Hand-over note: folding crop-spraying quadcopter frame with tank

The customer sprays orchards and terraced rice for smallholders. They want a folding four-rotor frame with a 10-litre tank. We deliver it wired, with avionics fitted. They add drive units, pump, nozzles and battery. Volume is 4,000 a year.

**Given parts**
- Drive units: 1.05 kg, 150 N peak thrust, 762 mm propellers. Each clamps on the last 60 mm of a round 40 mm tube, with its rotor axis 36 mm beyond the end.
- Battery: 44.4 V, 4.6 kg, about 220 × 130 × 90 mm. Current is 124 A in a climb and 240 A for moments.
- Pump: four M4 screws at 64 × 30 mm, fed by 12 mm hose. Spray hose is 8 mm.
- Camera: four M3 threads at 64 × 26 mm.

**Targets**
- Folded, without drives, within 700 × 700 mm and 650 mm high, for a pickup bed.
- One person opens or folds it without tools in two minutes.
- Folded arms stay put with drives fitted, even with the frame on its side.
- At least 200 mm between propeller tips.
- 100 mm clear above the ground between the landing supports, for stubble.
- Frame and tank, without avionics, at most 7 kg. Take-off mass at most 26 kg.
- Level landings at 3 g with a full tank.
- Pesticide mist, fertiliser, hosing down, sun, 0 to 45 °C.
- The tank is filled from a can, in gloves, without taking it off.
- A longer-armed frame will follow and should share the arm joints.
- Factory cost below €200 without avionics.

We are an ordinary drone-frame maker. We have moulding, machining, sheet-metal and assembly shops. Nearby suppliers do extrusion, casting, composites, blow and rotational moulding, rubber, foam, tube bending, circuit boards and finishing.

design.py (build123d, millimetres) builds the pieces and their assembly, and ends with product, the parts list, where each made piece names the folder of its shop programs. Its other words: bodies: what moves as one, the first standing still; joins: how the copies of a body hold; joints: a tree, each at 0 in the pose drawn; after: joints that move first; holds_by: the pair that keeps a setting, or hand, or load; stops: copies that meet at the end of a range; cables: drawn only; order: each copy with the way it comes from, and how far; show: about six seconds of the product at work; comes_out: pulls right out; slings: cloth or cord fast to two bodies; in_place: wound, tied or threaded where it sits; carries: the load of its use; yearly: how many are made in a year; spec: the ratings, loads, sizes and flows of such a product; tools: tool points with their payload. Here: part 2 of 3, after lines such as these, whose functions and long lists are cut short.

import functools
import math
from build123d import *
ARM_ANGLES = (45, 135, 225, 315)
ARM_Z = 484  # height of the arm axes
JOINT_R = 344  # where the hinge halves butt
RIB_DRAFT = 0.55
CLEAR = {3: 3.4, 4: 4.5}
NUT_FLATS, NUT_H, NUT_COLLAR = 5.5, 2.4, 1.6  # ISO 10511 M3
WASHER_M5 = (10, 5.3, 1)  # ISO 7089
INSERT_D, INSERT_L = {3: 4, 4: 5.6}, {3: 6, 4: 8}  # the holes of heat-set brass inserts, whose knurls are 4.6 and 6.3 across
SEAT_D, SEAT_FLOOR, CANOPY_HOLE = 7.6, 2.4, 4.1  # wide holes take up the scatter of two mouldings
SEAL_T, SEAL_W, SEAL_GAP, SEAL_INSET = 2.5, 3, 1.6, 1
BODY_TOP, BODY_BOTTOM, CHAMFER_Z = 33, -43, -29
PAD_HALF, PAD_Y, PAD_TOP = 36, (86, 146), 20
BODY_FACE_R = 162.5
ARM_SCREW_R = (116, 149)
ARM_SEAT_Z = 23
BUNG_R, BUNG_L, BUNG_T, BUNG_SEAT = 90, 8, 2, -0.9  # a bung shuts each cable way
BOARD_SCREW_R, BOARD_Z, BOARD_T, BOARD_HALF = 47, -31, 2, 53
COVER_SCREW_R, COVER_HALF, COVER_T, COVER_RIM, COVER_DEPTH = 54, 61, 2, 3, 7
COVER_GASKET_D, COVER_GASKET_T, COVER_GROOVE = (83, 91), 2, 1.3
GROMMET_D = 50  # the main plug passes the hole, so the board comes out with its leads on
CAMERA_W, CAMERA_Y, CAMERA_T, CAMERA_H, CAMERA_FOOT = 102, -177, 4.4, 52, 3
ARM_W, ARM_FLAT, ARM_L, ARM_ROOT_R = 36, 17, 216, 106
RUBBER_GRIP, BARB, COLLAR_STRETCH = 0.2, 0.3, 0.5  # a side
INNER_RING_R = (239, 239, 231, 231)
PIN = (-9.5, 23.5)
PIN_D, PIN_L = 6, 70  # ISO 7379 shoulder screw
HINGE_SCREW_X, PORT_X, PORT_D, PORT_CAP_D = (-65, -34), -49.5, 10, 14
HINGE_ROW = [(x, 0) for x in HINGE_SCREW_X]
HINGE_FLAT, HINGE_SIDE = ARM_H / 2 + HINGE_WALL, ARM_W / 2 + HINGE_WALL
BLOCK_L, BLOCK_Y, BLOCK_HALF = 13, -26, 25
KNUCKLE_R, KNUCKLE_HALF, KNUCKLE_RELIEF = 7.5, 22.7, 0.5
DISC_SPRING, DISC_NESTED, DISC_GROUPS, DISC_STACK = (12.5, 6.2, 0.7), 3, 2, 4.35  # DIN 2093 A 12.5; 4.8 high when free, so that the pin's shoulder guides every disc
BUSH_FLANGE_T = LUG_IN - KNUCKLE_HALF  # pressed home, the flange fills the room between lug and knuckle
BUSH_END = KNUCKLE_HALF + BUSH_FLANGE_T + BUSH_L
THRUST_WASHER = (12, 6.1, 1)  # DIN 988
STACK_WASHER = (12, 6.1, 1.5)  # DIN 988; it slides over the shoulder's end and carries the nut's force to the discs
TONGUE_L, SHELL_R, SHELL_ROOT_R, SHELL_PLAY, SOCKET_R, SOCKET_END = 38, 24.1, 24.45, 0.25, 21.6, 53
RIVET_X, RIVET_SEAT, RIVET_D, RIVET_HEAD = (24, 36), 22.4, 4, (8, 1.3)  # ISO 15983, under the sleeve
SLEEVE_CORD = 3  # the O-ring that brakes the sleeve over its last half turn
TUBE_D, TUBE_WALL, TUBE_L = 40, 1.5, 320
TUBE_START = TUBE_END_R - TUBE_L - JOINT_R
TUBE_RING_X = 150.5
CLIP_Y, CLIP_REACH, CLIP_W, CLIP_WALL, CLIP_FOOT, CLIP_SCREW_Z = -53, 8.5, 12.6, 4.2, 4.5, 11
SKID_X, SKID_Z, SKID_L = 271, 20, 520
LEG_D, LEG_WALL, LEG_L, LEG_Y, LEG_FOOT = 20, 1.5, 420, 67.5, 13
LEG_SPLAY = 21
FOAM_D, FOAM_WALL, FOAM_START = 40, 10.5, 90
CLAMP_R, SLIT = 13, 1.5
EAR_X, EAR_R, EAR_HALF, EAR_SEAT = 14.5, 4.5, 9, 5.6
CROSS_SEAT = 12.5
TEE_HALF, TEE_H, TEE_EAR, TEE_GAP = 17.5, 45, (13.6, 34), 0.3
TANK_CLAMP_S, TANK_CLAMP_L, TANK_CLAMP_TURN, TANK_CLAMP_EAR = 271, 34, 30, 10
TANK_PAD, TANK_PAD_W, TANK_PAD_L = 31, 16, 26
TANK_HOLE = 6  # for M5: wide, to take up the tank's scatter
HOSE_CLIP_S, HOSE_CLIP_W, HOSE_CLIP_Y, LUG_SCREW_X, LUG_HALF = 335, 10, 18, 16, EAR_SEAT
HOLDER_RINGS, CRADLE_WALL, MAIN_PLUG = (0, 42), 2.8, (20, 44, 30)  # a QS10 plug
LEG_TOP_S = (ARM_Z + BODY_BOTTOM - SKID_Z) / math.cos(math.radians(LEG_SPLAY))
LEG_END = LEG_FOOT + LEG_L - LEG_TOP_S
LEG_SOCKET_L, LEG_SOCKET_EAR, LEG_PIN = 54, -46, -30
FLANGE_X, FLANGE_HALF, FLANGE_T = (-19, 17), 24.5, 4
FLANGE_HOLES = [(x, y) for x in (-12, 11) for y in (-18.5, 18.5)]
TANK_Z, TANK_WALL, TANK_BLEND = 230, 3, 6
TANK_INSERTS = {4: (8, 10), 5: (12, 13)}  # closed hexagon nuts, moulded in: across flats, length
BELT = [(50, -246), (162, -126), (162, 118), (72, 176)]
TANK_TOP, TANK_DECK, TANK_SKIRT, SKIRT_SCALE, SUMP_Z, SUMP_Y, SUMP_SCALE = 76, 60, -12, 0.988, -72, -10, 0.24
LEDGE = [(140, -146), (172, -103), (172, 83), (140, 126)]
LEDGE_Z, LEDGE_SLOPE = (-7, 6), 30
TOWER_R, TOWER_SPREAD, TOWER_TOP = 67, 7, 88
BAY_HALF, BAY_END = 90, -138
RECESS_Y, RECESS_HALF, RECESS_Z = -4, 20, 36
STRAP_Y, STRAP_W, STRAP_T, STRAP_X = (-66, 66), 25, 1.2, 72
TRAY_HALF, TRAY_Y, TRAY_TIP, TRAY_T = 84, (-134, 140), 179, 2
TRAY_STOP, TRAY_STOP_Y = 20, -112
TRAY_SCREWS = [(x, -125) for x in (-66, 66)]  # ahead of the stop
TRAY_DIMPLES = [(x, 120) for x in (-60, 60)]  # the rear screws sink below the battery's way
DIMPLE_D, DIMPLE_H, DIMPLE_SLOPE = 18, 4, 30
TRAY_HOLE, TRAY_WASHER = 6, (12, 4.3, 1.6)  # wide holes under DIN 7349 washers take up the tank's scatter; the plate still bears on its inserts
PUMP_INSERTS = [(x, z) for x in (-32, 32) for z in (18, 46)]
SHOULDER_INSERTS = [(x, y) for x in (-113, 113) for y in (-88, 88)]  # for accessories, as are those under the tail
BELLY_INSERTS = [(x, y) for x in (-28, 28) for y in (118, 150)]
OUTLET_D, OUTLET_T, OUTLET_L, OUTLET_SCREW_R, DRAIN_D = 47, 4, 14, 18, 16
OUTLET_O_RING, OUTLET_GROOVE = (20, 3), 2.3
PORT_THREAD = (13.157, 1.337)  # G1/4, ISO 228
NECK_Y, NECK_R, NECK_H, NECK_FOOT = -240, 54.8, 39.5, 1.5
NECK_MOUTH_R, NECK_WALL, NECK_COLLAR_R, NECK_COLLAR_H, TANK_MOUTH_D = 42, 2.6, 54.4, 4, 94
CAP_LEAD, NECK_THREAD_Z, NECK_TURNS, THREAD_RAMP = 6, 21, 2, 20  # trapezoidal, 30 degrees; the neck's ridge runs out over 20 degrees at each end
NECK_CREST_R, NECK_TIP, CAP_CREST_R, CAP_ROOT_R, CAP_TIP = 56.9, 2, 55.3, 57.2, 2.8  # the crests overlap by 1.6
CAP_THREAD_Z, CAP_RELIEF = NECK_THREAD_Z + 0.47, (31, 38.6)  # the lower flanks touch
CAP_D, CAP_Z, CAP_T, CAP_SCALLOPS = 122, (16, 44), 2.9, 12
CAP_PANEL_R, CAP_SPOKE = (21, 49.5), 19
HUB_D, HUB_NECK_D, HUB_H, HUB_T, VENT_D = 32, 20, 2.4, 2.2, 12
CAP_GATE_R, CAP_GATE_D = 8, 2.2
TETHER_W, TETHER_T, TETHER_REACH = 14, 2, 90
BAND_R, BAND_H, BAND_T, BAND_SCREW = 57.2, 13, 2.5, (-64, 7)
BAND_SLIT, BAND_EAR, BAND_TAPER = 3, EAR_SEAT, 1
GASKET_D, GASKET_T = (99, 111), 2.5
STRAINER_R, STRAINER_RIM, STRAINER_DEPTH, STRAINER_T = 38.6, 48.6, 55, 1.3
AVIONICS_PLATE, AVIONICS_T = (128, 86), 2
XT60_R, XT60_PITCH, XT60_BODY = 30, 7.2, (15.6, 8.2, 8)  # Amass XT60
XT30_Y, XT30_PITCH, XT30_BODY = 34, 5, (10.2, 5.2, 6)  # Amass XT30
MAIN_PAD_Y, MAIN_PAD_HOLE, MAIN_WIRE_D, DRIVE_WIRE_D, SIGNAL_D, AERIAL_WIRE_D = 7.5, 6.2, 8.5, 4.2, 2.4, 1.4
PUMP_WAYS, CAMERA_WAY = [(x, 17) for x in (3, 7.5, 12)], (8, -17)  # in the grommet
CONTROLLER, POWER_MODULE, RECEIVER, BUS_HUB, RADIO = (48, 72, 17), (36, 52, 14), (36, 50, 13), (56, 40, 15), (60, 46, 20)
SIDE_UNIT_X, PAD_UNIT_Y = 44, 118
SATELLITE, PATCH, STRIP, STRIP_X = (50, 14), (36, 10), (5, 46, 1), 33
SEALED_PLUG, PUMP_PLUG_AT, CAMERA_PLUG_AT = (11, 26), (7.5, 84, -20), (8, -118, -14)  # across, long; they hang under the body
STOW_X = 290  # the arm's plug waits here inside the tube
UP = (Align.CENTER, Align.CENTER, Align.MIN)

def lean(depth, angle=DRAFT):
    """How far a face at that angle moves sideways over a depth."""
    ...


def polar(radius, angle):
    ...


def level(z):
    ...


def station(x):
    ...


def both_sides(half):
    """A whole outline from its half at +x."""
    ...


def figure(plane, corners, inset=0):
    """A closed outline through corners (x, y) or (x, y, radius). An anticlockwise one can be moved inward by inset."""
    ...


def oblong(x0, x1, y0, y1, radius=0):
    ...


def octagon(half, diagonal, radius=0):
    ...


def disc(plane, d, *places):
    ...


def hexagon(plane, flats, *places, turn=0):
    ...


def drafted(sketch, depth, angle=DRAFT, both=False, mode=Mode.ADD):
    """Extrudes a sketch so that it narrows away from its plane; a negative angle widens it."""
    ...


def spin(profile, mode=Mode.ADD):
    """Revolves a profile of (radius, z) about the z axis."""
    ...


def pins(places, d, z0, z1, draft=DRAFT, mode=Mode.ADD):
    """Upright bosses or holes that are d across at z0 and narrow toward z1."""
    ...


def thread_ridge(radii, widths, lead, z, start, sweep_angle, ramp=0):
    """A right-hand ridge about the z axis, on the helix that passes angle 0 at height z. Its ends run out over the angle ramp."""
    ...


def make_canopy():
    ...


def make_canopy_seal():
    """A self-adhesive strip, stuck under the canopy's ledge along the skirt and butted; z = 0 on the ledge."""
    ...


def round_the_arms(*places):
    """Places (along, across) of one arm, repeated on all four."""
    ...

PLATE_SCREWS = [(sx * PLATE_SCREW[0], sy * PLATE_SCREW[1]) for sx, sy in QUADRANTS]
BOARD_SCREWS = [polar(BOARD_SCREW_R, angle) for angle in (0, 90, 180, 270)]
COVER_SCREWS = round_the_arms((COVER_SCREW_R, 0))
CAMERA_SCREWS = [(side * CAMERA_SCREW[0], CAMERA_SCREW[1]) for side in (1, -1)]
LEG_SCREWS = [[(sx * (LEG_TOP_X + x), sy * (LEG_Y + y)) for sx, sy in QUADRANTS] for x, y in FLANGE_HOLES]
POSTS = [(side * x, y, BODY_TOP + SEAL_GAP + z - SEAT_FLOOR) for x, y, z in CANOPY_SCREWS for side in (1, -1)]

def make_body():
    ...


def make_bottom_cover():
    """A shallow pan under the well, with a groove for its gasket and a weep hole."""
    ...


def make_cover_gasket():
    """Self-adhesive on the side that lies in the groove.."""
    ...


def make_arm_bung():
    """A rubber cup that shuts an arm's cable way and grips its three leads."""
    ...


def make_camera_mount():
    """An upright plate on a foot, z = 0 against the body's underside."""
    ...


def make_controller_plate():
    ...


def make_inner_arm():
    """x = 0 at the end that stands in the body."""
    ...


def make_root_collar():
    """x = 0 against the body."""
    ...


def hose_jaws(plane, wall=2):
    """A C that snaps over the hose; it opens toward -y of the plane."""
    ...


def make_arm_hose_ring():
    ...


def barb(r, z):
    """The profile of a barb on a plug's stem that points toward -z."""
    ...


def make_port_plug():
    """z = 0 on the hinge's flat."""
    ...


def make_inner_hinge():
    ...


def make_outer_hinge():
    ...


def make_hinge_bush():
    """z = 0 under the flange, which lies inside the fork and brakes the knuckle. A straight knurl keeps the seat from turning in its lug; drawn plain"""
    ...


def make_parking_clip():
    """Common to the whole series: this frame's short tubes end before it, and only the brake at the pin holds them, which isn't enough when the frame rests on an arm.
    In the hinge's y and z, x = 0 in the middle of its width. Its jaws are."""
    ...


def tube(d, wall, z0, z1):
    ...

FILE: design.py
def make_skid_plug():
    """z = 0 on the skid's end."""
    r = LEG_D / 2 - LEG_WALL + RUBBER_GRIP
    with BuildPart() as plug:
        spin([(0, 3), (LEG_D / 2, 3, 2), (LEG_D / 2, 0), (r, 0), *barb(r, -4), *barb(r, -8.4), (r - 1, -12), (r - 2.6, -12), (r - 3, 0), (0, 0)])
    return plug.part


def clamp_ears(places):
    """Round ears across the slit, along y: the screw's head sinks in on one side, the nut on the other."""
    drafted(disc(Plane.XZ, 2 * EAR_R, *places), EAR_HALF, 1.5, both=True)


def clamp_holes(places):
    extrude(disc(Plane.XZ, CLEAR[3], *places), EAR_SEAT, both=True, mode=Mode.SUBTRACT)
    drafted(disc(Plane.XZ.offset(EAR_SEAT), 6, *places), 8, -1, mode=Mode.SUBTRACT)
    drafted(hexagon(Plane.XZ.offset(-EAR_SEAT), NUT_FLATS + 0.2, *places, turn=30), -8, -1, mode=Mode.SUBTRACT)


def slit_bore(z0, z1, slit_end=None):
    """The leg's seat, and the slit that the ears draw shut."""
    pins([(0, 0)], LEG_D, z0, z1, 0, Mode.SUBTRACT)
    extrude(figure(level(z0), oblong(0, 25, -SLIT / 2, SLIT / 2)), (slit_end or z1) - z0, mode=Mode.SUBTRACT)


def lead_in(z, way):
    """A chamfer on the mouth of a leg's seat."""
    pins([(0, 0)], LEG_D + 1, z, z + way * 1.5, 30, Mode.SUBTRACT)


def make_tee_half():
    """Two of these close round skid and leg; the origin lies on the skid's axis."""
    ears = [(side * TEE_EAR[0], TEE_EAR[1]) for side in (1, -1)]
    with BuildPart() as tee:
        extrude(disc(Plane.XZ, 2 * CLAMP_R), TEE_HALF, both=True)
        pins([(0, 0)], 2 * CLAMP_R, 0, TEE_H, 0)
        drafted(figure(station(0), oblong(-TEE_HALF + 1, TEE_HALF - 1, 0, TEE_EAR[1])), 3, 2)
        drafted(disc(station(0), 2 * EAR_R, *ears), EAR_HALF, 1.5)
        split(bisect_by=station(TEE_GAP))
        with BuildPart(mode=Mode.SUBTRACT):
            extrude(disc(Plane.XZ, LEG_D), TEE_HALF, both=True)
            pins([(0, 0)], LEG_D, LEG_FOOT, TEE_H, 0)
            pins([(0, 0)], LEG_D - 3.6, 4, LEG_FOOT, 0)
            extrude(disc(station(0), CLEAR[3], (0, 0), *ears), CLAMP_R)
            drafted(hexagon(station(EAR_SEAT), NUT_FLATS + 0.2, *ears, turn=30), 8, -1)
            extrude(disc(station(CROSS_SEAT), 7.5), 2)
    return tee.part


def tank_clamp_blank():
    """The ears lie along x; the pad that the tank is screwed to is turned from -x."""
    half = TANK_CLAMP_L / 2
    ears = [(EAR_X, side * TANK_CLAMP_EAR) for side in (1, -1)]
    turned = Plane.XY.rotated((0, 0, TANK_CLAMP_TURN))
    across = Plane(turned.origin, x_dir=turned.y_dir, z_dir=turned.x_dir)
    with BuildPart() as clamp:
        pins([(0, 0)], 2 * CLAMP_R, -half, half, 0)
        extrude(figure(turned, oblong(-TANK_PAD, 0, -TANK_PAD_W / 2, TANK_PAD_W / 2)), TANK_PAD_L / 2, both=True)
        fillet(clamp.edges().filter_by(Axis.Z).sort_by_distance((0, 0, 0))[-2:], 2)
        clamp_ears(ears)
        slit_bore(-half, half)
        lead_in(-half, 1)
        lead_in(half, -1)
        clamp_holes(ears)
        drafted(figure(turned, oblong(3.2 - TANK_PAD, -CLAMP_R, 3 - TANK_PAD_W / 2, TANK_PAD_W / 2 - 3, 1)), half, -1, both=True, mode=Mode.SUBTRACT)
        extrude(figure(across.offset(CROSS_SEAT), oblong(-6, 6, -5.4, 5.4)), 4, mode=Mode.SUBTRACT)
    return clamp.part


def make_tank_clamp():
    with BuildPart() as clamp:
        add(tank_clamp_blank())
        extrude(disc(Plane.YZ.rotated((0, 0, TANK_CLAMP_TURN)), TANK_HOLE), TANK_PAD, both=True, mode=Mode.SUBTRACT)
    return clamp.part


def make_leg_hose_clip():
    with BuildSketch() as outline:
        Circle(CLAMP_R - 0.5)
        add(figure(Plane.XY, oblong(0, LUG_SCREW_X + 3.8, -LUG_HALF, LUG_HALF, 1)))
        add(hose_jaws(Plane((0, HOSE_CLIP_Y, 0), (-1, 0, 0), (0, 0, 1)), 2.2))
        Circle(LEG_D / 2, mode=Mode.SUBTRACT)
        add(figure(Plane.XY, oblong(0, 25, -SLIT / 2, SLIT / 2)), mode=Mode.SUBTRACT)
    with BuildPart() as clip:
        drafted(outline.sketch, HOSE_CLIP_W / 2, both=True)
        extrude(disc(Plane.XZ, CLEAR[3], (LUG_SCREW_X, 0)), LUG_HALF + 2, both=True, mode=Mode.SUBTRACT)
    return clip.part


PLUG_AT = (-CLAMP_R - 1 - MAIN_PLUG[0] / 2, 0, sum(HOLDER_RINGS) / 2)
CRADLE_SCREW_X = PLUG_AT[0] - MAIN_PLUG[0] / 2 - CRADLE_WALL - 3.8


def plug_holder_blank():
    """Two clamp rings, and inboard of them a slit cradle that clamps the main plug. The cradle is."""
    ears = [(EAR_X, z) for z in HOLDER_RINGS]
    thick, wide, long = MAIN_PLUG
    x, _, z = PLUG_AT
    seat = oblong(x - thick / 2, x + thick / 2, z - wide / 2, z + wide / 2, 2)
    with BuildPart() as holder:
        for ring in HOLDER_RINGS:
            pins([(0, 0)], 2 * CLAMP_R, ring - HOSE_CLIP_W / 2, ring + HOSE_CLIP_W / 2, 0)
        drafted(figure(Plane.XZ, seat, -CRADLE_WALL), long / 2 - 2, 1, both=True)
        drafted(figure(Plane.XZ, oblong(CRADLE_SCREW_X - 4, x, z - EAR_SEAT, z + EAR_SEAT, 1)), 7, RIB_DRAFT, both=True)
        clamp_ears(ears)
        slit_bore(HOLDER_RINGS[0] - HOSE_CLIP_W, HOLDER_RINGS[1] + HOSE_CLIP_W)
        for ring, way in zip(HOLDER_RINGS, (1, -1)):
            lead_in(ring - way * HOSE_CLIP_W / 2, way)
        clamp_holes(ears)
        drafted(figure(Plane.XZ, seat), long / 2, -RIB_DRAFT, both=True, mode=Mode.SUBTRACT)
        drafted(figure(Plane.XZ, oblong(CRADLE_SCREW_X - 5, x, z - SLIT / 2, z + SLIT / 2)), long / 2, -1, both=True, mode=Mode.SUBTRACT)
    return holder.part


def make_plug_holder():
    with BuildPart() as holder:
        add(plug_holder_blank())
        pins([(CRADLE_SCREW_X, 0)], CLEAR[3], PLUG_AT[2] - EAR_SEAT, PLUG_AT[2] + EAR_SEAT, 0, Mode.SUBTRACT)
    return holder.part


FLANGE = Plane.XY.rotated((0, LEG_SPLAY, 0))  # the body's underside, seen from the leg's axis


def leg_socket_blank():
    """The origin lies where the leg's axis meets the body. All but the mouth is."""
    ear = [(EAR_X, LEG_SOCKET_EAR)]
    side_view = Plane(FLANGE.origin, x_dir=FLANGE.x_dir, z_dir=(0, -1, 0))
    with BuildPart() as socket:
        pins([(0, 0)], 2 * CLAMP_R, -LEG_SOCKET_L, 10, 0)
        drafted(figure(side_view, oblong(*FLANGE_X, -FLANGE_T - 0.2, 2)), FLANGE_HALF, RIB_DRAFT, both=True)
        drafted(figure(side_view, [(FLANGE_X[0] + 1, -2), (0, -34), (0, -2)]), 1.5, 2, both=True)
        clamp_ears(ear)
        split(bisect_by=FLANGE, keep=Keep.BOTTOM)
        slit_bore(-LEG_SOCKET_L, LEG_END, LEG_PIN - 6)
        lead_in(-LEG_SOCKET_L, 1)
        clamp_holes(ear)
        pins([(0, 0)], LEG_D, 10, LEG_END + 2.8, 1, Mode.SUBTRACT)
        pins([(0, 0)], LEG_D - 6, LEG_END, LEG_END + 3, 2, Mode.SUBTRACT)
        extrude(disc(Plane.XZ, CLEAR[3], (0, LEG_PIN)), CLAMP_R, both=True, mode=Mode.SUBTRACT)
        for side in (1, -1):
            extrude(disc(Plane.XZ.offset(side * CROSS_SEAT), 7.5, (0, LEG_PIN)), side * 2, mode=Mode.SUBTRACT)
    return socket.part


def make_leg_socket():
    with BuildPart() as socket:
        add(leg_socket_blank())
        extrude(disc(FLANGE, CLEAR[4], *FLANGE_HOLES), -FLANGE_T - 1, mode=Mode.SUBTRACT)
    return socket.part


# Tank and filler

SPLAY_SIN, SPLAY_COS = math.sin(math.radians(LEG_SPLAY)), math.cos(math.radians(LEG_SPLAY))


def on_leg(side, y, s=0):
    """A frame on a leg, s above the skid's axis; side 0 is the one at +x, 180 the other."""
    return Rot(0, 0, side) * Pos(SKID_X, y, SKID_Z) * Rot(0, -LEG_SPLAY, 0) * Pos(0, 0, s)


LEGS = [(side, y) for side in (0, 180) for y in (LEG_Y, -LEG_Y)]
TANK_AT = Pos(0, 0, TANK_Z)
# Inserts in the tank: z points out of its wall
MOUNT_SEATS = [TANK_AT.inverse() * on_leg(*leg, TANK_CLAMP_S) * Pos(-TANK_PAD, 0, 0) * Rot(0, 90, 0) for leg in LEGS]
DIMPLE_SEATS = [Pos(x, y, TANK_DECK - DIMPLE_H) for x, y in TRAY_DIMPLES]
TRAY_SEATS = [Pos(x, y, TANK_DECK) for x, y in TRAY_SCREWS] + DIMPLE_SEATS
PUMP_SEATS = [Pos(x, BELT[-1][1] - lean(z, LEG_SPLAY), z) * Rot(LEG_SPLAY - 90, 0, 0) for x, z in PUMP_INSERTS]
OUTLET_SCREWS = [polar(OUTLET_SCREW_R, angle) for angle in (30, 150, 270)]
OUTLET_SEATS = [Pos(x, SUMP_Y + y, SUMP_Z) * Rot(180, 0, 0) for x, y in OUTLET_SCREWS]
TAIL_RUN = BELT[-1][1] - SUMP_Y
BELLY_SLOPE = math.degrees(math.atan2(TANK_SKIRT - SUMP_Z, TAIL_RUN * (SKIRT_SCALE - SUMP_SCALE)))
BELLY_SEATS = [Pos(x, y, SUMP_Z + lean(y - SUMP_Y - TAIL_RUN * SUMP_SCALE, BELLY_SLOPE)) * Rot(180 + BELLY_SLOPE, 0, 0) for x, y in BELLY_INSERTS]
TANK_SEATS = TRAY_SEATS + PUMP_SEATS + OUTLET_SEATS + BELLY_SEATS + [Pos(x, y, TANK_TOP) for x, y in SHOULDER_INSERTS]


def rounded_block(sections, radius, shrink):
    """A facetted block over plane outlines, shrunk all round, with its edges rounded."""
    with BuildPart() as block:
        ConvexPolyhedron([Vector(corner) for section in sections for corner in section.vertices()])
        if shrink:
            offset(amount=-shrink, kind=Kind.INTERSECTION)
        fillet(block.edges(), radius - shrink)
    return block.part


def dent(plane, floor, flank, wall, radius=4):
    """A cutter for a recess with its floor on the plane, and flanks that open outward."""
    return rounded_block([figure(plane, floor), figure(plane.offset(24), floor, -lean(24, flank))], radius, -wall)


def filler_tower(wall):
    """Round ahead of the neck, with flanks that spread toward the hull."""
    profile = [(40, -28, 30), (TOWER_R, -8, 20), (TOWER_R - 1.6, TOWER_TOP, 6.2)]
    section = figure(Plane.XZ.offset(-NECK_Y), both_sides(profile), wall)
    axis = Axis((0, NECK_Y, 0), (0, 0, -1))
    with BuildPart() as tower:
        extrude(section.rotate(axis, TOWER_SPREAD), -120)
        split(bisect_by=Plane.YZ)
        mirror(about=Plane.YZ)
        split(bisect_by=Plane.XZ.offset(22 + wall - BAY_END))
        fillet(tower.faces().sort_by(Axis.Y)[-1].edges(), 6.1 - wall)
        revolve(split(section, Plane.YZ, mode=Mode.PRIVATE).rotate(axis, TOWER_SPREAD), axis, 180 - 2 * TOWER_SPREAD)
    return tower.part


@functools.cache
def tank_form(wall):
    """The tank as a solid: its outside for wall = 0, otherwise the room for the liquid."""
    belt, ledge = both_sides(BELT), both_sides(LEDGE)
    sump, skirt = ([(x * size, SUMP_Y + (y - SUMP_Y) * size) for x, y in belt] for size in (SUMP_SCALE, SKIRT_SCALE))
    hull = [figure(level(SUMP_Z), sump), figure(level(TANK_SKIRT), skirt), figure(level(0), belt), figure(level(TANK_TOP), belt, lean(TANK_TOP, LEG_SPLAY))]
    (x1, y1), (x2, y2) = BELT[2:]
    corner = Plane(((x1 + x2) / 2, (y1 + y2) / 2, 0), x_dir=(x2 - x1, y2 - y1, 0), z_dir=(y2 - y1, x1 - x2, lean(math.dist(*BELT[2:]), LEG_SPLAY)))
    side = Plane((x1, RECESS_Y, 0), x_dir=(0, 1, 0), z_dir=(SPLAY_COS, 0, SPLAY_SIN))
    # recesses in the sides and rear corners, and the grooves that the pads of the leg clamps lie in
    dents = [dent(side.offset(-6), oblong(-RECESS_HALF, RECESS_HALF, RECESS_Z, 110), 40, wall), dent(corner.offset(-5), oblong(-24, 20, 14, 110), 40, wall)]
    dents += [dent(Plane(seat), oblong(-80, TANK_CLAMP_L / 2 + 4, -TANK_PAD_W / 2 - 3, TANK_PAD_W / 2 + 3), 58, wall) for seat in MOUNT_SEATS[:2]]
    # the battery bay, and the channels for the straps under the plate
    bay = dent(level(TANK_DECK), oblong(-BAY_HALF, BAY_HALF, BAY_END, 220), 30, wall)
    channels = [dent(level(TANK_DECK - 3), oblong(-STRAP_X - 4, STRAP_X + 4, y - STRAP_W / 2 - 1, y + STRAP_W / 2 + 1), 50, wall, 2) for y in STRAP_Y]
    low, high = LEDGE_Z
    ledges = [figure(level(z), ledge, inset) for z, inset in ((low - 9, 21), (low, 1), (0, 0), (high, 1), (high + 17, lean(17, 90 - LEDGE_SLOPE)))]
    with BuildPart() as form:
        add(rounded_block(hull, 12, wall))
        for cutters in ([*dents, *(d.mirror(Plane.YZ) for d in dents)], [bay], channels):
            add(cutters, mode=Mode.SUBTRACT)
            fillet(form.edges(Select.NEW), TANK_BLEND - wall)
        add(filler_tower(wall))
        fillet(form.edges(Select.NEW), 3 + wall)
        add([rounded_block(ledges, 7, wall), neck_collar(wall)])
        add([place * dimple_pocket(wall) for place in DIMPLE_SEATS], mode=Mode.SUBTRACT)
        add([place * seat_pin(d, wall) for d, places in ((4, TANK_SEATS), (5, MOUNT_SEATS)) for place in places], mode=Mode.SUBTRACT)
    return form.part


def neck_collar(wall):
    """It centres the filler neck."""
    r = NECK_COLLAR_R - wall
    with BuildPart() as collar:
        spin([(0, -10), (NECK_COLLAR_R + 2, -10), (NECK_COLLAR_R + 2, -wall), (r, -wall, wall), (r - 0.3, NECK_COLLAR_H - wall), (0, NECK_COLLAR_H - wall)])
    return Pos(0, NECK_Y, TOWER_TOP) * collar.part


@functools.cache
def seat_pin(d, wall):
    """The room of a moulded-in insert, or the boss that the wall forms round it."""
    flats, length = TANK_INSERTS[d]
    r = 0.55 * flats + wall
    with BuildPart() as pin:
        if wall:
            spin([(0, 1), (0, -length - wall), (r, -length - wall, wall), (r, -wall - 0.7), (r + 1, 0.2 - wall), (r + 1, 1)])
        else:
            extrude(hexagon(level(1), flats), -length - 1)
    return pin.part


@functools.cache
def dimple_pocket(wall):
    """The hollow in the deck under a dimple of the battery plate, with room for the tank's scatter."""
    r, high = DIMPLE_D / 2 + 2 + lean(wall, DIMPLE_SLOPE / 2), DIMPLE_H + 1
    with BuildPart() as pocket:
        spin([(0, -wall), (r, -wall), (r + lean(high, 90 - DIMPLE_SLOPE), high - wall), (0, high - wall)])
    return pocket.part


def make_tank():
    with BuildPart() as tank:
        add(tank_form(0))
        with BuildPart(mode=Mode.SUBTRACT):
            add(tank_form(TANK_WALL))
            pins([(0, SUMP_Y)], DRAIN_D, SUMP_Z - 1, SUMP_Z + 5, 0)
            pins([(0, NECK_Y)], TANK_MOUTH_D, TOWER_TOP, TOWER_TOP + NECK_COLLAR_H, 0)
    return tank.part


def make_filler_neck():
    """It stands upright and is spin-welded onto the tank, under the neck band, as the tank's two-part mould can't free a thread"""
    step, lip, root = BAND_H + 0.5, NECK_H - NECK_WALL, NECK_R - 0.4
    with BuildPart() as neck:
        spin([(NECK_COLLAR_R, 0), (BAND_R + 1.3, 0), (BAND_R + 1.3, NECK_FOOT), (BAND_R - lean(NECK_FOOT, BAND_TAPER), NECK_FOOT), (BAND_R - lean(step, BAND_TAPER), step), (NECK_R, step + 1.6), (NECK_R, NECK_H, 0.5),
              (NECK_MOUTH_R + 0.2, NECK_H), (NECK_MOUTH_R, lip), (NECK_R - NECK_WALL, lip, 1), (NECK_R - NECK_WALL + 0.4, step), (NECK_COLLAR_R - 0.3, step - 2), (NECK_COLLAR_R - 0.2, NECK_COLLAR_H)])
        add(thread_ridge((root, NECK_CREST_R), (NECK_TIP + 2 * lean(NECK_CREST_R - root, 15), NECK_TIP), CAP_LEAD, NECK_THREAD_Z, 0, 360 * NECK_TURNS, THREAD_RAMP))
    return neck.part


@functools.cache
def cap_blank():
    """The filler cap as moulded; z = 0 at the foot of the neck."""
    rim, top = CAP_Z
    r, under = CAP_D / 2, top - CAP_T
    with BuildPart() as cap:
        with BuildSketch(level(rim)) as skirt:
            Circle(r + 0.2)
            with PolarLocations(r + 18.7, CAP_SCALLOPS):
                Circle(20, mode=Mode.SUBTRACT)
            fillet(skirt.vertices(), 10)
        extrude(amount=top - rim, taper=0.8)
        spin([(r - 4, top + 0.5), (r + 2, top - 3.5), (r + 2, top + 0.5)], Mode.SUBTRACT)
        spin([(0, rim), (CAP_ROOT_R + 0.3, rim), (CAP_CREST_R + lean(under - rim - 2.5, RIB_DRAFT), rim + 2.5), (CAP_CREST_R, under), (0, under)], Mode.SUBTRACT)
        with BuildSketch(level(top)) as panels:
            Circle(CAP_PANEL_R[1])
            Circle(CAP_PANEL_R[0], mode=Mode.SUBTRACT)
            with PolarLocations(r / 2, 3, start_angle=60):
                Rectangle(r, CAP_SPOKE, mode=Mode.SUBTRACT)
            fillet(panels.vertices(), 3)
        extrude(amount=-1.2, taper=40, mode=Mode.SUBTRACT)
        pins([(0, 0)], HUB_NECK_D, top, top + HUB_H, 0)
        pins([(0, 0)], VENT_D + 0.15, under, top + HUB_H, 1, Mode.SUBTRACT)
    return cap.part


def make_filler_cap():
    """A thread this deep can't be stripped off a core: it is cut on the lathe for want of an unscrewing one"""
    inner = CAP_CREST_R - 0.5
    with BuildPart() as cap:
        add(cap_blank())
        pins([(0, 0)], 2 * CAP_ROOT_R + 0.2, *CAP_RELIEF, 0, Mode.SUBTRACT)
        for turn in range(-2, NECK_TURNS):
            add(thread_ridge((inner, CAP_ROOT_R), (CAP_TIP + 2 * lean(CAP_ROOT_R - inner, 15), CAP_TIP), CAP_LEAD, CAP_THREAD_Z + turn * CAP_LEAD, 0, 360), mode=Mode.SUBTRACT)
    return cap.part


def make_vent_button():
    """z = 0 on the cap's hub. It keeps the tether's eye on, and carries the vent valve."""
    r = VENT_D / 2 - 0.05
    half = CAP_GATE_D / 2
    trap = [(CAP_GATE_R + half + 0.1, 0), (CAP_GATE_R + half, 0.6), (CAP_GATE_R - half, 0.6), (CAP_GATE_R - half - 0.1, 0)]  # between the two weld rings, for flash and the stub of the cap's gate
    with BuildPart() as button:
        spin([(1, HUB_T), (HUB_D / 2, HUB_T, 1), (HUB_D / 2, 0), *trap, (r, 0), (r - 0.1, -6), (4.2, -6), (3.85, -4), (3.8, 0), (1, 0)])
    return button.part


def make_tether():
    top = CAP_Z[1] + 0.2 + TETHER_T / 2
    y, z = BAND_SCREW
    bend = (top - z) / 2
    turn = bend + TETHER_T / 2 - TETHER_REACH
    with BuildPart() as tether:
        with BuildSketch(station(0)):
            with BuildLine():
                Line((-HUB_NECK_D / 2 - 2, top), (turn, top))
                ThreePointArc((turn, top), (turn - bend, top - bend), (turn, z))
                Line((turn, z), (y - 4.6, z))
            trace(line_width=TETHER_T)
        extrude(amount=TETHER_W / 2, both=True)
        with BuildSketch(station(0)):  # the tongue that lies between the ears of the neck band
            with Locations((y - 1.5, z)):
                SlotCenterToCenter(3, 7)
            with Locations(BAND_SCREW):
                Circle(CLEAR[3] / 2, mode=Mode.SUBTRACT)
        extrude(amount=TETHER_T / 2, both=True)
        tube(HUB_D - 2, (HUB_D - HUB_NECK_D) / 2 - 1.3, top - TETHER_T / 2, top + TETHER_T / 2)
    return tether.part


def make_neck_band():
    y, z = BAND_SCREW
    with BuildSketch() as outline:
        Circle(BAND_R + BAND_T)
        add(figure(Plane.XY, oblong(-BAND_EAR, BAND_EAR, y - 4, 0)))
        add(figure(Plane.XY, oblong(-BAND_SLIT / 2, BAND_SLIT / 2, y - 5, 5 - BAND_R)), mode=Mode.SUBTRACT)
    with BuildPart() as band:
        drafted(outline.sketch, BAND_H, BAND_TAPER)
        pins([(0, 0)], 2 * BAND_R, 0, BAND_H, BAND_TAPER, Mode.SUBTRACT)
        extrude(disc(station(0), CLEAR[3], BAND_SCREW), BAND_EAR, both=True, mode=Mode.SUBTRACT)
        split(bisect_by=level(NECK_FOOT))
    return band.part


def make_cap_gasket():
    with BuildPart() as gasket:
        tube(GASKET_D[1], (GASKET_D[1] - GASKET_D[0]) / 2, 0, GASKET_T)
    return gasket.part


STRAINER_WALL = [(STRAINER_R, 0.3), (STRAINER_R - 2, 20 - STRAINER_DEPTH), (12, -STRAINER_DEPTH), (0, -STRAINER_DEPTH)]


def make_strainer():
    """z = 0 on the neck's lip.."""
    (r0, relief), (r1, z1), (r2, z2), _ = STRAINER_WALL
    t = STRAINER_T
    with BuildPart() as basket:
        spin([(STRAINER_RIM, t), (STRAINER_RIM, 0), (STRAINER_RIM - 2, 0), (STRAINER_RIM - 2.3, relief), *STRAINER_WALL, (0, z2 + t), (r2 - 0.4, z2 + t), (r1 - t, z1 + 0.7), (r0 - t, t)])
        with BuildSketch(level(z2)):
            with PolarLocations(24.5, 30):
                Rectangle(18, 1.3)
        extrude(amount=z1 - z2 + 2, mode=Mode.SUBTRACT)
    return basket.part


def outlet_blank(bore, taper=0):
    """z = 0 against the sump."""
    with BuildPart() as outlet:
        spin([(bore / 2, 0), (9.9, 0), (10, -OUTLET_GROOVE), (13.7, -OUTLET_GROOVE), (13.8, 0), (OUTLET_D / 2, 0), (OUTLET_D / 2 - 0.2, -OUTLET_T), (10.4, -OUTLET_T), (10, -OUTLET_L), (bore / 2 - taper, -OUTLET_L)])
        pins(OUTLET_SCREWS, CLEAR[4] + 0.2, 0, -OUTLET_T, 1.4, Mode.SUBTRACT)
    return outlet.part


def make_outlet():
    return outlet_blank(PORT_THREAD[0])


TRAY_BEND_R = 3
TRAY_STOP_HALF = 50
TRAY_OUTLINE = [(TRAY_STOP_HALF, TRAY_STOP_Y + 6, 1.5), (TRAY_STOP_HALF + 5, TRAY_STOP_Y + 6, 1.5), (TRAY_STOP_HALF + 5, TRAY_Y[0], 4), (TRAY_HALF, TRAY_Y[0], 6),
                (TRAY_HALF, TRAY_Y[1], 10), (36, TRAY_Y[1], 8), (14, TRAY_TIP, 5)]


def tray_holes():
    """Front screw holes, strap slots, the finger hole and two rows of slanted drain slots."""
    with BuildSketch() as holes:
        with Locations(*TRAY_SCREWS):
            Circle(TRAY_HOLE / 2)
        with Locations(*[(x, y) for x in (-STRAP_X, 0, STRAP_X) for y in (*STRAP_Y, 0)]):
            SlotOverall(STRAP_W + 5, 4, rotation=90)
        with Locations((0, TRAY_TIP - 24)):
            Circle(10)
        for side in (1, -1):
            with Locations(*[(side * 33, y) for y in range(-78, 76, 17)]):
                SlotOverall(58, 6, rotation=side * 35)
    return holes.sketch


def dimple(inside):
    """The cone under a rear screw, outside or inside the sheet; z = 0 on the deck."""
    t = TRAY_T * inside
    r = DIMPLE_D / 2 - lean(t, DIMPLE_SLOPE / 2)
    with BuildPart() as cone:
        spin([(0, t - DIMPLE_H), (r, t - DIMPLE_H), (r + lean(DIMPLE_H, 90 - DIMPLE_SLOPE), t), (0, t)])
    return [Pos(x, y, 0) * cone.part for x, y in TRAY_DIMPLES]


def make_battery_plate():
    """z = 0 on the tank's deck."""
    y, r = TRAY_STOP_Y, TRAY_BEND_R
    with BuildPart() as plate:
        extrude(figure(Plane.XY, both_sides([(TRAY_STOP_HALF, y), *TRAY_OUTLINE])), TRAY_T)
        extrude(tray_holes(), TRAY_T, mode=Mode.SUBTRACT)
        add(dimple(False))
        add(dimple(True), mode=Mode.SUBTRACT)
        pins(TRAY_DIMPLES, TRAY_HOLE, -DIMPLE_H, 0, 0, Mode.SUBTRACT)
        revolve(figure(Plane.XZ.offset(-y), oblong(-TRAY_STOP_HALF, TRAY_STOP_HALF, 0, TRAY_T)), Axis((0, y, TRAY_T + r), (-1, 0, 0)), 90)
        stop = [(-TRAY_STOP_HALF, TRAY_T + r), (TRAY_STOP_HALF, TRAY_T + r), (TRAY_STOP_HALF, TRAY_STOP, 5), (-TRAY_STOP_HALF, TRAY_STOP, 5)]
        extrude(figure(Plane.XZ.offset(r - y), stop), TRAY_T)
    return plate.part


# Distribution board

XT60_PINS = round_the_arms((XT60_R, -XT60_PITCH / 2), (XT60_R, XT60_PITCH / 2))
XT30_PINS = [(side * XT30_PITCH / 2, y) for y in (XT30_Y, -XT30_Y) for side in (-1, 1)]
MAIN_PADS = [(0, MAIN_PAD_Y), (0, -MAIN_PAD_Y)]
BOARD_OUTLINE = octagon(BOARD_HALF, BOARD_HALF - 5)


def make_distribution_board():
    with BuildPart() as board:
        extrude(figure(Plane.XY, BOARD_OUTLINE), BOARD_T)
        for places, d in ((BOARD_SCREWS, 3.2), (XT60_PINS, 4.5), (XT30_PINS, 1.8), (MAIN_PADS, MAIN_PAD_HOLE)):
            pins(places, d, 0, BOARD_T, 0, Mode.SUBTRACT)
    return board.part


# Bought parts

CAP_HEADS = {3: (5.5, 3, 2.5), 4: (7, 4, 3), 5: (8.5, 5, 4)}  # ISO 4762: across, high, key
BUTTON_HEADS = {3: (5.7, 1.65, 2), 4: (7.6, 2.2, 2.5)}  # ISO 7380


@functools.cache
def make_cap_screw(d, length):
    across, high, key = CAP_HEADS[d]
    with BuildPart() as screw:
        spin([(0, high), (across / 2 - 0.3, high), (across / 2, high - 0.3), (across / 2, 0), (d / 2, 0), (d / 2, 0.4 - length), (d / 2 - 0.4, -length), (0, -length)])
        extrude(hexagon(level(high), key), -0.55 * high, mode=Mode.SUBTRACT)
    return screw.part


@functools.cache
def make_button_screw(d, length):
    across, high, key = BUTTON_HEADS[d]
    with BuildPart() as screw:
        spin([(0, high), (0.27 * across, high, 1.5), (across / 2, 0.25 * high), (across / 2, 0), (d / 2, 0), (d / 2, 0.4 - length), (d / 2 - 0.4, -length), (0, -length)])
        extrude(hexagon(level(high), key), -0.6 * high, mode=Mode.SUBTRACT)
    return screw.part


@functools.cache
def make_nut(d=3, flats=NUT_FLATS, high=NUT_H, collar=NUT_COLLAR):
    with BuildPart() as nut:
        extrude(hexagon(Plane.XY, flats), high)
        pins([(0, 0)], flats - 0.5, high, high + collar, 15)
        pins([(0, 0)], d, 0, high + collar, 0, Mode.SUBTRACT)
    return nut.part


@functools.cache
def make_washer(size):
    outside, bore, thick = size
    with BuildPart() as washer:
        tube(outside, (outside - bore) / 2, 0, thick)
    return washer.part


def make_insert(d):
    """As set: its knurls lie in the plastic round the hole."""
    with BuildPart() as insert:
        tube(INSERT_D[d], (INSERT_D[d] - d) / 2, -INSERT_L[d], 0)
    return insert.part


def make_tank_insert(d):
    flats, length = TANK_INSERTS[d]
    with BuildPart() as insert:
        extrude(hexagon(Plane.XY, flats), -length)
        pins([(0, 0)], d, 0, 1.2 - length, 0, Mode.SUBTRACT)
    return insert.part


def make_outer_tube():
    """z = 0 at the end that stands in the hinge; the rivet holes are drilled through the socket once it is bonded."""
    with BuildPart() as carbon:
        tube(TUBE_D, TUBE_WALL, 0, TUBE_L)
        extrude(disc(Plane.XZ, RIVET_D + 0.1, *[(0, x - TUBE_START) for x in RIVET_X]), -TUBE_D, mode=Mode.SUBTRACT)
    return carbon.part


def make_tube_rivet():
    """A blind rivet as set; z = 0 under its head."""
    r, (across, high), grip = RIVET_D / 2, RIVET_HEAD, RIVET_SEAT - TUBE_D / 2 + TUBE_WALL
    with BuildPart() as rivet:
        spin([(0, high), (1.2, high), (across / 2, 0.4), (across / 2, 0), (r, 0), (r, -grip), (r + 0.7, -grip - 0.3), (r + 0.7, -grip - 2.5, 1), (0, -grip - 2.5)])
    return rivet.part

def make_hinge_pin():
    r = PIN_D / 2 - 0.015
    with BuildPart() as pin:
        spin([(0, 4.5), (4.6, 4.5), (5, 4.1), (5, 0), (r, 0), (r, 0.3 - PIN_L), (2.5, -PIN_L), (2.5, -PIN_L - 9), (2, -PIN_L - 9.5), (0, -PIN_L - 9.5)])
        extrude(hexagon(level(4.5), 3), -2.5, mode=Mode.SUBTRACT)
    return pin.part


def make_disc_spring():
    """The stack as fitted; both its ends bear with their inner edge."""
    outside, bore, thick = DISC_SPRING
    group = DISC_STACK / DISC_GROUPS
    cone = group - DISC_NESTED * thick
    with BuildPart() as spring:
        spin([(bore / 2, 0), (outside / 2, cone), (outside / 2, DISC_STACK - cone), (bore / 2, DISC_STACK)])
        for k in range(1, DISC_GROUPS):
            mouth, root = (bore / 2, outside / 2 - 0.5) if k % 2 else (outside / 2, bore / 2 + 0.5)
            spin([(mouth, k * group - cone), (root, k * group), (mouth, k * group + cone)], Mode.SUBTRACT)
    return spring.part


def make_o_ring(bore, cord):
    with BuildPart() as ring:
        Torus((bore + cord) / 2, cord / 2)
    return ring.part


def make_elbow():
    """Push-fit elbow, G1/4 to a 12 mm hose; z = 0 on its shoulder."""
    mouth = Plane.XZ.offset(-6)
    with BuildPart() as elbow:
        pins([(0, 0)], PORT_THREAD[0], 0, 8, 0)
        extrude(hexagon(Plane.XY, 17), -6)
        spin([(0, -6), (7.5, -6), (7.5, -25, 6), (0, -25)])
        extrude(disc(Plane.XZ, 14, (0, -17)), -8)
        extrude(disc(mouth, 20, (0, -17)), -20)
        extrude(disc(mouth, 15, (0, -17)), -22)
        extrude(disc(mouth.offset(-22), 19, (0, -17)), -2)
        pins([(0, 0)], 8.5, -20, 8, 0, Mode.SUBTRACT)
        extrude(disc(Plane.XZ, 8, (0, -17)), -10, mode=Mode.SUBTRACT)
        extrude(disc(mouth.offset(-4), 12, (0, -17)), -20, mode=Mode.SUBTRACT)
    return elbow.part


def make_vent_valve():
    """Duckbill valve; z = 0 on top of its flange."""
    with BuildPart() as valve:
        spin([(1.5, 0), (4.1, 0), (4.1, -2), (2.6, -2), (2.6, -5), (0.9, -9), (0.3, -9), (1.5, -5)])
    return valve.part


def make_grommet():
    """It grips the main leads and those for pump and camera; z = 0 on the outside of its panel."""
    r = GROMMET_D / 2
    with BuildPart() as grommet:
        spin([(0, -2), (r + 2.5, -2, 1), (r + 2.5, 0), (r + RUBBER_GRIP, 0), (r + RUBBER_GRIP, COVER_T), (r + 2, COVER_T), (r + 0.5, COVER_T + 2), (0, COVER_T + 2)])
        pins(MAIN_PADS, MAIN_WIRE_D, -2, COVER_T + 2, 0, Mode.SUBTRACT)
        pins([*PUMP_WAYS, CAMERA_WAY], SIGNAL_D, -2, COVER_T + 2, 0, Mode.SUBTRACT)
    return grommet.part


def make_battery_strap():
    """Hook-and-loop webbing, drawn down flat on the empty plate."""
    loop = oblong(-STRAP_X + 0.6, STRAP_X - 0.6, -0.2, TRAY_T + 0.2, 0.8)
    with BuildPart() as strap:
        extrude(figure(Plane.XZ, loop, -STRAP_T), STRAP_W / 2, both=True)
        extrude(figure(level(TRAY_T + 0.2 + STRAP_T), oblong(-STRAP_X + 6, 10, -STRAP_W / 2, STRAP_W / 2)), STRAP_T)
        extrude(figure(Plane.XZ, loop), STRAP_W / 2, both=True, mode=Mode.SUBTRACT)
    return strap.part


def keyed(size, z, inset=0):
    """The outline of an Amass XT plug: two cut corners key it, at the minus pole, which lies toward -x."""
    x, y, cut = size[0] / 2, size[1] / 2, size[1] / 3
    return figure(level(z), [(x, y), (cut - x, y), (-x, y - cut), (-x, cut - y), (cut - x, -y), (x, -y)], inset)


def make_power_socket(size, pitch, pin):
    """z = 0 on the board."""
    with BuildPart() as socket:
        extrude(keyed(size, 0), size[2] / 2)
        extrude(keyed(size, 0, 0.9), 1.4 * size[2])
        pins([(-pitch / 2, 0), (pitch / 2, 0)], pin, -BOARD_T - 1, 0, 0)
    return socket.part


def make_power_plug(size):
    """z = 0 on the board that it is plugged into."""
    with BuildPart() as plug:
        extrude(keyed(size, size[2] / 2), 2.5 * size[2])
        extrude(keyed(size, size[2] / 2, 0.92), 0.9 * size[2], mode=Mode.SUBTRACT)
    return plug.part


def make_main_plug():
    """It mates toward -y; its leads leave the boot toward +y."""
    thick, wide, long = MAIN_PLUG
    outline = oblong(-thick / 2, thick / 2, -wide / 2, wide / 2, 2)
    with BuildPart() as plug:
        extrude(figure(Plane.XZ, outline), long / 2, both=True)
        drafted(figure(Plane.XZ.offset(-long / 2), outline, 1), -14, 4)
        extrude(figure(Plane.XZ.offset(long / 2), outline, 1.4), -11, mode=Mode.SUBTRACT)
        extrude(disc(Plane.XZ.offset(long / 2 - 11), 10, (0, 11), (0, -11)), 9)
    return plug.part


def make_sealed_plug():
    """z = 0 where its leads enter the boot."""
    r, long = SEALED_PLUG[0] / 2, SEALED_PLUG[1]
    with BuildPart() as plug:
        spin([(0, 0), (r - 1.5, 0), (r - 0.5, 10), (r, 10), (r, long), (r - 1.2, long), (r - 1.2, long - 8), (0, long - 8)])
    return plug.part


def make_unit(size, aerials=0):
    """A cased electronic unit on its foam pad, with a plugged connector at each end; z = 0 under the pad."""
    wide, long, high = size
    with BuildPart() as unit:
        extrude(figure(Plane.XY, oblong(-wide / 2, wide / 2, -long / 2, long / 2, 3), 2), 1.5)
        extrude(figure(level(1.5), oblong(-wide / 2, wide / 2, -long / 2, long / 2, 3)), high - 1.5)
        chamfer(unit.faces().sort_by(Axis.Z)[-1].edges(), 0.8)
        extrude(figure(level(4), oblong(-wide / 2 + 6, wide / 2 - 6, -long / 2 - 4, long / 2 + 4)), 6)
        if aerials:
            extrude(disc(station(wide / 2), 6.4, (-12, high - 7), (12, high - 7)), 9)
    return unit.part


def make_puck(size):
    """A round unit with its aerial inside, on its foam pad."""
    across, high = size
    with BuildPart() as puck:
        spin([(0, 0), (across / 2 - 8, 0), (across / 2 - 8, 1), (across / 2, 1), (across / 2, high, 4), (0, high)])
    return puck.part


def make_strip_aerial():
    with BuildPart() as strip:
        Box(*STRIP, align=UP)
    return strip.part


# Where the copies stand

BODY_AT = Pos(0, 0, ARM_Z)
CANOPY_AT = BODY_AT * Pos(0, 0, BODY_TOP + SEAL_GAP)
UNDERSIDE = BODY_AT * Pos(0, 0, BODY_BOTTOM)
BOARD_TOP = BODY_AT * Pos(0, 0, BOARD_Z + BOARD_T)
PLATE_TOP = BODY_AT * Pos(0, 0, BODY_TOP + AVIONICS_T)
NECK_AT = TANK_AT * Pos(0, NECK_Y, TOWER_TOP)
OUTLET_AT = TANK_AT * Pos(0, SUMP_Y, SUMP_Z)
ARMS = [BODY_AT * Rot(0, 0, angle) for angle in ARM_ANGLES]
HINGES = [arm * Pos(JOINT_R, 0, 0) for arm in ARMS]
FEET = [on_leg(*leg) for leg in LEGS]
LEG_TOPS = [on_leg(*leg, LEG_TOP_S) for leg in LEGS]
TANK_CLAMPS = [on_leg(*leg, TANK_CLAMP_S) * Rot(0, 0, -TANK_CLAMP_TURN) for leg in LEGS]
HOSE_CLIPS = [on_leg(0, -LEG_Y, HOSE_CLIP_S), on_leg(180, LEG_Y, HOSE_CLIP_S) * Rot(180, 0, 0)]
HOLDER_AT = on_leg(180, -LEG_Y, HOSE_CLIP_S)
SKIDS = [on_leg(side, 0) * Rot(90, 0, 0) for side in (0, 180)]
FLIP, TO_X, FROM_X, TO_Y, FROM_Y = Rot(180, 0, 0), Rot(0, 90, 0), Rot(0, -90, 0), Rot(-90, 0, 0), Rot(90, 0, 0)
HEX = Rot(0, 0, 30)


def each(frames, *places):
    return [frame * place for frame in frames for place in places]


def row(points, z, turn=Rot()):
    return [Pos(x, y, z) * turn for x, y in points]


def top_and_bottom(points, z):
    return row(points, z) + row(points, -z, FLIP)


def point(frame, x, y, z):
    return list((frame * Pos(x, y, z)).position)


def heading(frame, x, y, z):
    return list((Vector(point(frame, x, y, z)) - frame.position).normalized())


EARS = (each(LEG_TOPS, Pos(EAR_X, 0, LEG_SOCKET_EAR)) + each(TANK_CLAMPS, Pos(EAR_X, 0, TANK_CLAMP_EAR), Pos(EAR_X, 0, -TANK_CLAMP_EAR)) + [HOLDER_AT * Pos(EAR_X, 0, z) for z in HOLDER_RINGS])
TEE_EARS = each(FEET, *[Pos(0, side * TEE_EAR[0], TEE_EAR[1]) for side in (1, -1)])
CLIP_SEATS = [Pos(-BLOCK_L / 2, BLOCK_Y, side * CLIP_SCREW_Z) * FROM_Y for side in (1, -1)]
DRIVE_SOCKETS = each(ARMS, Pos(XT60_R, 0, BOARD_Z + BOARD_T) * Rot(0, 0, 90))
SMALL_SOCKETS = each([BOARD_TOP], Pos(0, XT30_Y, 0), Pos(0, -XT30_Y, 0))

AT = {
    "Body": [BODY_AT],
    "Canopy": [CANOPY_AT],
    "Canopy seal": [CANOPY_AT],
    "Canopy screw": [BODY_AT * Pos(x, y, top + SEAT_FLOOR) for x, y, top in POSTS],
    "Body insert M3": each([BODY_AT], *[Pos(*post) for post in POSTS], *row(PLATE_SCREWS, BODY_TOP), *row(BOARD_SCREWS, BOARD_Z), *row(COVER_SCREWS + CAMERA_SCREWS, BODY_BOTTOM, FLIP)),
    "Body insert M4": each([UNDERSIDE], *row(sum(LEG_SCREWS, []), 0, FLIP)),
    "Bottom cover": [UNDERSIDE],
    "Cover gasket": [UNDERSIDE * Pos(0, 0, -COVER_GROOVE)],
    "Grommet": [UNDERSIDE * Pos(0, 0, -COVER_DEPTH)],
    "Cover screw": each([UNDERSIDE], *row(COVER_SCREWS, -COVER_RIM, FLIP), *row(CAMERA_SCREWS, -CAMERA_FOOT, FLIP)),
    "Camera mount": [UNDERSIDE],
    "Distribution board": [BODY_AT * Pos(0, 0, BOARD_Z)],
    "Board screw": each([BOARD_TOP], *row(BOARD_SCREWS, 0)),
    "Drive socket": DRIVE_SOCKETS,
    "Drive plug": DRIVE_SOCKETS,
    "Small socket": SMALL_SOCKETS,
    "Pump plug": SMALL_SOCKETS[:1],
    "Power module plug": SMALL_SOCKETS[1:],
    "Pump lead plug": [UNDERSIDE * Pos(*PUMP_PLUG_AT) * TO_Y],
    "Camera lead plug": [UNDERSIDE * Pos(*CAMERA_PLUG_AT) * FROM_Y],
    "Controller plate": [BODY_AT * Pos(0, 0, BODY_TOP)],
    "Plate screw": each([PLATE_TOP], *row(PLATE_SCREWS, 0)),
    "Flight controller": [PLATE_TOP],
    "Power module": [PLATE_TOP * Pos(-SIDE_UNIT_X, 0, 0)],
    "Receiver": [PLATE_TOP * Pos(SIDE_UNIT_X, 0, 0)],
    "Bus hub": [BODY_AT * Pos(0, -PAD_UNIT_Y, PAD_TOP)],
    "Radio module": [BODY_AT * Pos(0, PAD_UNIT_Y, PAD_TOP)],
    "Satellite receiver": [BODY_AT * Pos(0, -PAD_UNIT_Y, PAD_TOP + BUS_HUB[2])],
    "Patch aerial": [BODY_AT * Pos(0, PAD_UNIT_Y, PAD_TOP + RADIO[2])],
    "Strip aerial": each([BODY_AT], *row([(STRIP_X, PAD_UNIT_Y), (STRIP_X, -PAD_UNIT_Y)], PAD_TOP)),
    "Arm bung": each(ARMS, Pos(BUNG_R, 0, 0)),
    "Inner arm": each(ARMS, Pos(ARM_ROOT_R, 0, 0)),
    "Arm screw": each(ARMS, *top_and_bottom([(r, 0) for r in ARM_SCREW_R], ARM_SEAT_Z)),
    "Root collar": each(ARMS, Pos(BODY_FACE_R, 0, 0)),
    "Arm hose ring": [arm * Pos(r, 0, 0) for arm, r in zip(ARMS, INNER_RING_R)],
    "Inner hinge half": HINGES,
    "Hinge screw": each(HINGES, *top_and_bottom(HINGE_ROW, HINGE_FLAT), *[Pos(x, side * HINGE_SIDE, 0) * turn for x in HINGE_SCREW_X for side, turn in ((1, TO_Y), (-1, FROM_Y))]),
    "Port plug": each(HINGES, *top_and_bottom([(PORT_X, 0)], HINGE_FLAT)),
    "Hinge bush": each(HINGES, *top_and_bottom([PIN], -KNUCKLE_HALF - BUSH_FLANGE_T)),
    "Clip insert": each(HINGES, *CLIP_SEATS),
    "Parking clip": each(HINGES, Pos(-BLOCK_L / 2, 0, 0)),
    "Clip screw": each(each(HINGES, *CLIP_SEATS), Pos(0, 0, CLIP_FOOT)),
    "Outer hinge half": HINGES,
    "Outer tube": each(HINGES, Pos(TUBE_START, 0, 0) * TO_X),
    "Tube rivet": each(HINGES, *[Pos(x, RIVET_SEAT, 0) * TO_Y for x in RIVET_X]),
    "Thrust washer": each(HINGES, Pos(*PIN, BUSH_END)),
    "Disc spring": each(HINGES, Pos(*PIN, -BUSH_END) * FLIP),
    "Hinge pin": each(HINGES, Pos(*PIN, BUSH_END + THRUST_WASHER[2])),
    "Stack washer": each(HINGES, Pos(*PIN, -BUSH_END - DISC_STACK) * FLIP),
    "Pin washer": each(HINGES, Pos(*PIN, -BUSH_END - DISC_STACK - STACK_WASHER[2]) * FLIP),
    "Pin nut": each(HINGES, Pos(*PIN, -BUSH_END - DISC_STACK - STACK_WASHER[2] - WASHER_M5[2]) * FLIP),
    "Sleeve O-ring": each(HINGES, Pos(SOCKET_END + SLEEVE_CORD / 2, 0, 0) * TO_X),
    "Lock sleeve": each(HINGES, Plane.YZ.location),
    "Tube hose ring": each(HINGES, Pos(TUBE_RING_X, 0, 0)),
    "Arm lead plug": each(HINGES, Pos(STOW_X + 3 * XT60_BODY[2], 0, 0) * FROM_X * Rot(0, 0, 90)),
    "Leg socket": LEG_TOPS,
    "Flange screw": each([UNDERSIDE], *row(sum(LEG_SCREWS, []), -FLANGE_T - 0.1, FLIP)),
    "Leg": each(FEET, Pos(0, 0, LEG_FOOT)),
    "Clamp screw": each(EARS, Pos(0, -EAR_SEAT, 0) * FROM_Y),
    "Clamp nut": each(EARS, Pos(0, EAR_SEAT, 0) * TO_Y * HEX),
    "Leg cross screw": each(LEG_TOPS, Pos(0, -CROSS_SEAT, LEG_PIN) * FROM_Y),
    "Leg cross nut": each(LEG_TOPS, Pos(0, CROSS_SEAT, LEG_PIN) * TO_Y),
    "Plug holder": [HOLDER_AT],
    "Main plug": [HOLDER_AT * Pos(*PLUG_AT)],
    "Cradle screw": [HOLDER_AT * Pos(CRADLE_SCREW_X, 0, PLUG_AT[2] + EAR_SEAT)],
    "Cradle nut": [HOLDER_AT * Pos(CRADLE_SCREW_X, 0, PLUG_AT[2] - EAR_SEAT) * FLIP * HEX],
    "Leg hose clip": HOSE_CLIPS,
    "Hose clip screw": each(HOSE_CLIPS, Pos(LUG_SCREW_X, -LUG_HALF, 0) * FROM_Y),
    "Hose clip nut": each(HOSE_CLIPS, Pos(LUG_SCREW_X, LUG_HALF, 0) * TO_Y * HEX),
    "Tank clamp": TANK_CLAMPS,
    "Tank washer": each(FEET, Pos(CROSS_SEAT, 0, TANK_CLAMP_S) * TO_X),
    "Tank screw": each(FEET, Pos(CROSS_SEAT + WASHER_M5[2], 0, TANK_CLAMP_S) * TO_X),
    "Tee half": each(FEET, Rot(), Rot(0, 0, 180)),
    "Tee screw": each(TEE_EARS, Pos(EAR_SEAT, 0, 0) * TO_X),
    "Tee nut": each(TEE_EARS, Pos(-EAR_SEAT, 0, 0) * FROM_X),
    "Skid screw": each(FEET, Pos(CROSS_SEAT, 0, 0) * TO_X),
    "Skid nut": each(FEET, Pos(-CROSS_SEAT, 0, 0) * FROM_X),
    "Skid": SKIDS,
    "Skid sleeve": each(each(SKIDS, Rot(), FLIP), Pos(0, 0, FOAM_START)),
    "Skid plug": each(each(SKIDS, Rot(), FLIP), Pos(0, 0, SKID_L / 2)),
    "Tank": [TANK_AT],
    "Tank insert": each([TANK_AT], *TANK_SEATS),
    "Tank mount insert": each([TANK_AT], *MOUNT_SEATS),
    "Battery plate": [TANK_AT * Pos(0, 0, TANK_DECK)],
    "Battery plate washer": each(each([TANK_AT], *TRAY_SEATS), Pos(0, 0, TRAY_T)),
    "Battery plate screw": each(each([TANK_AT], *TRAY_SEATS), Pos(0, 0, TRAY_T + TRAY_WASHER[2])),
    "Battery strap": [TANK_AT * Pos(0, y, TANK_DECK) for y in STRAP_Y],
    "Outlet": [OUTLET_AT],
    "Outlet O-ring": [OUTLET_AT * Pos(0, 0, -OUTLET_GROOVE / 2)],
    "Outlet screw": each([OUTLET_AT], *row(OUTLET_SCREWS, -OUTLET_T, FLIP)),
    "Outlet elbow": [OUTLET_AT * Pos(0, 0, -OUTLET_L)],
    "Filler neck": [NECK_AT],
    "Strainer": [NECK_AT * Pos(0, 0, NECK_H)],
    "Neck band": [NECK_AT],
    "Band screw": [NECK_AT * Pos(BAND_EAR, *BAND_SCREW) * TO_X],
    "Band nut": [NECK_AT * Pos(-BAND_EAR, *BAND_SCREW) * FROM_X],
    "Filler cap": [NECK_AT],
    "Cap gasket": [NECK_AT * Pos(0, 0, CAP_Z[1] - CAP_T - GASKET_T)],
    "Tether": [NECK_AT],
    "Vent button": [NECK_AT * Pos(0, 0, CAP_Z[1] + HUB_H)],
    "Vent valve": [NECK_AT * Pos(0, 0, CAP_Z[1] + HUB_H)],
}


def copies(name, part):
    return [place * part for place in AT[name]]


if __name__ == "__main__":
    assembly = Compound(children=[
        *copies("Body", make_body()),  # Body
        *copies("Canopy", make_canopy()),  # Canopy
        *copies("Canopy seal", make_canopy_seal()),  # Canopy seal
        *copies("Canopy screw", make_button_screw(3, 8)),  # Canopy screw
        *copies("Body insert M3", make_insert(3)),  # Body insert M3
        *copies("Body insert M4", make_insert(4)),  # Body insert M4
        *copies("Bottom cover", make_bottom_cover()),  # Bottom cover
        *copies("Cover gasket", make_cover_gasket()),  # Cover gasket
        *copies("Grommet", make_grommet()),  # Grommet
        *copies("Cover screw", make_button_screw(3, 8)),  # Cover screw
        *copies("Camera mount", make_camera_mount()),  # Camera mount
        *copies("Distribution board", make_distribution_board()),  # Distribution board
        *copies("Board screw", make_button_screw(3, 8)),  # Board screw
        *copies("Drive socket", make_power_socket(XT60_BODY, XT60_PITCH, 4.3)),  # Drive socket
        *copies("Drive plug", make_power_plug(XT60_BODY)),  # Drive plug
        *copies("Small socket", make_power_socket(XT30_BODY, XT30_PITCH, 1.6)),  # Small socket
        *copies("Pump plug", make_power_plug(XT30_BODY)),  # Pump plug
        *copies("Power module plug", make_power_plug(XT30_BODY)),  # Power module plug
        *copies("Pump lead plug", make_sealed_plug()),  # Pump lead plug
        *copies("Camera lead plug", make_sealed_plug()),  # Camera lead plug
        *copies("Controller plate", make_controller_plate()),  # Controller plate
        *copies("Plate screw", make_button_screw(3, 8)),  # Plate screw
        *copies("Flight controller", make_unit(CONTROLLER)),  # Flight controller
        *copies("Power module", make_unit(POWER_MODULE)),  # Power module
        *copies("Receiver", make_unit(RECEIVER)),  # Receiver
        *copies("Bus hub", make_unit(BUS_HUB)),  # Bus hub
        *copies("Radio module", make_unit(RADIO, aerials=2)),  # Radio module
        *copies("Satellite receiver", make_puck(SATELLITE)),  # Satellite receiver
        *copies("Patch aerial", make_puck(PATCH)),  # Patch aerial
        *copies("Strip aerial", make_strip_aerial()),  # Strip aerial
        *copies("Arm bung", make_arm_bung()),  # Arm bung
        *copies("Inner arm", make_inner_arm()),  # Inner arm
        *copies("Arm screw", make_button_screw(4, 10)),  # Arm screw
        *copies("Root collar", make_root_collar()),  # Root collar
        *copies("Arm hose ring", make_arm_hose_ring()),  # Arm hose ring
        *copies("Inner hinge half", make_inner_hinge()),  # Inner hinge half
        *copies("Hinge screw", make_button_screw(4, 10)),  # Hinge screw
        *copies("Port plug", make_port_plug()),  # Port plug
        *copies("Hinge bush", make_hinge_bush()),  # Hinge bush
        *copies("Clip insert", make_insert(3)),  # Clip insert
        *copies("Parking clip", make_parking_clip()),  # Parking clip
        *copies("Clip screw", make_cap_screw(3, 12)),  # Clip screw
        *copies("Outer hinge half", make_outer_hinge()),  # Outer hinge half
        *copies("Outer tube", make_outer_tube()),  # Outer tube
        *copies("Tube rivet", make_tube_rivet()),  # Tube rivet
        *copies("Thrust washer", make_washer(THRUST_WASHER)),  # Thrust washer
        *copies("Disc spring", make_disc_spring()),  # Disc spring
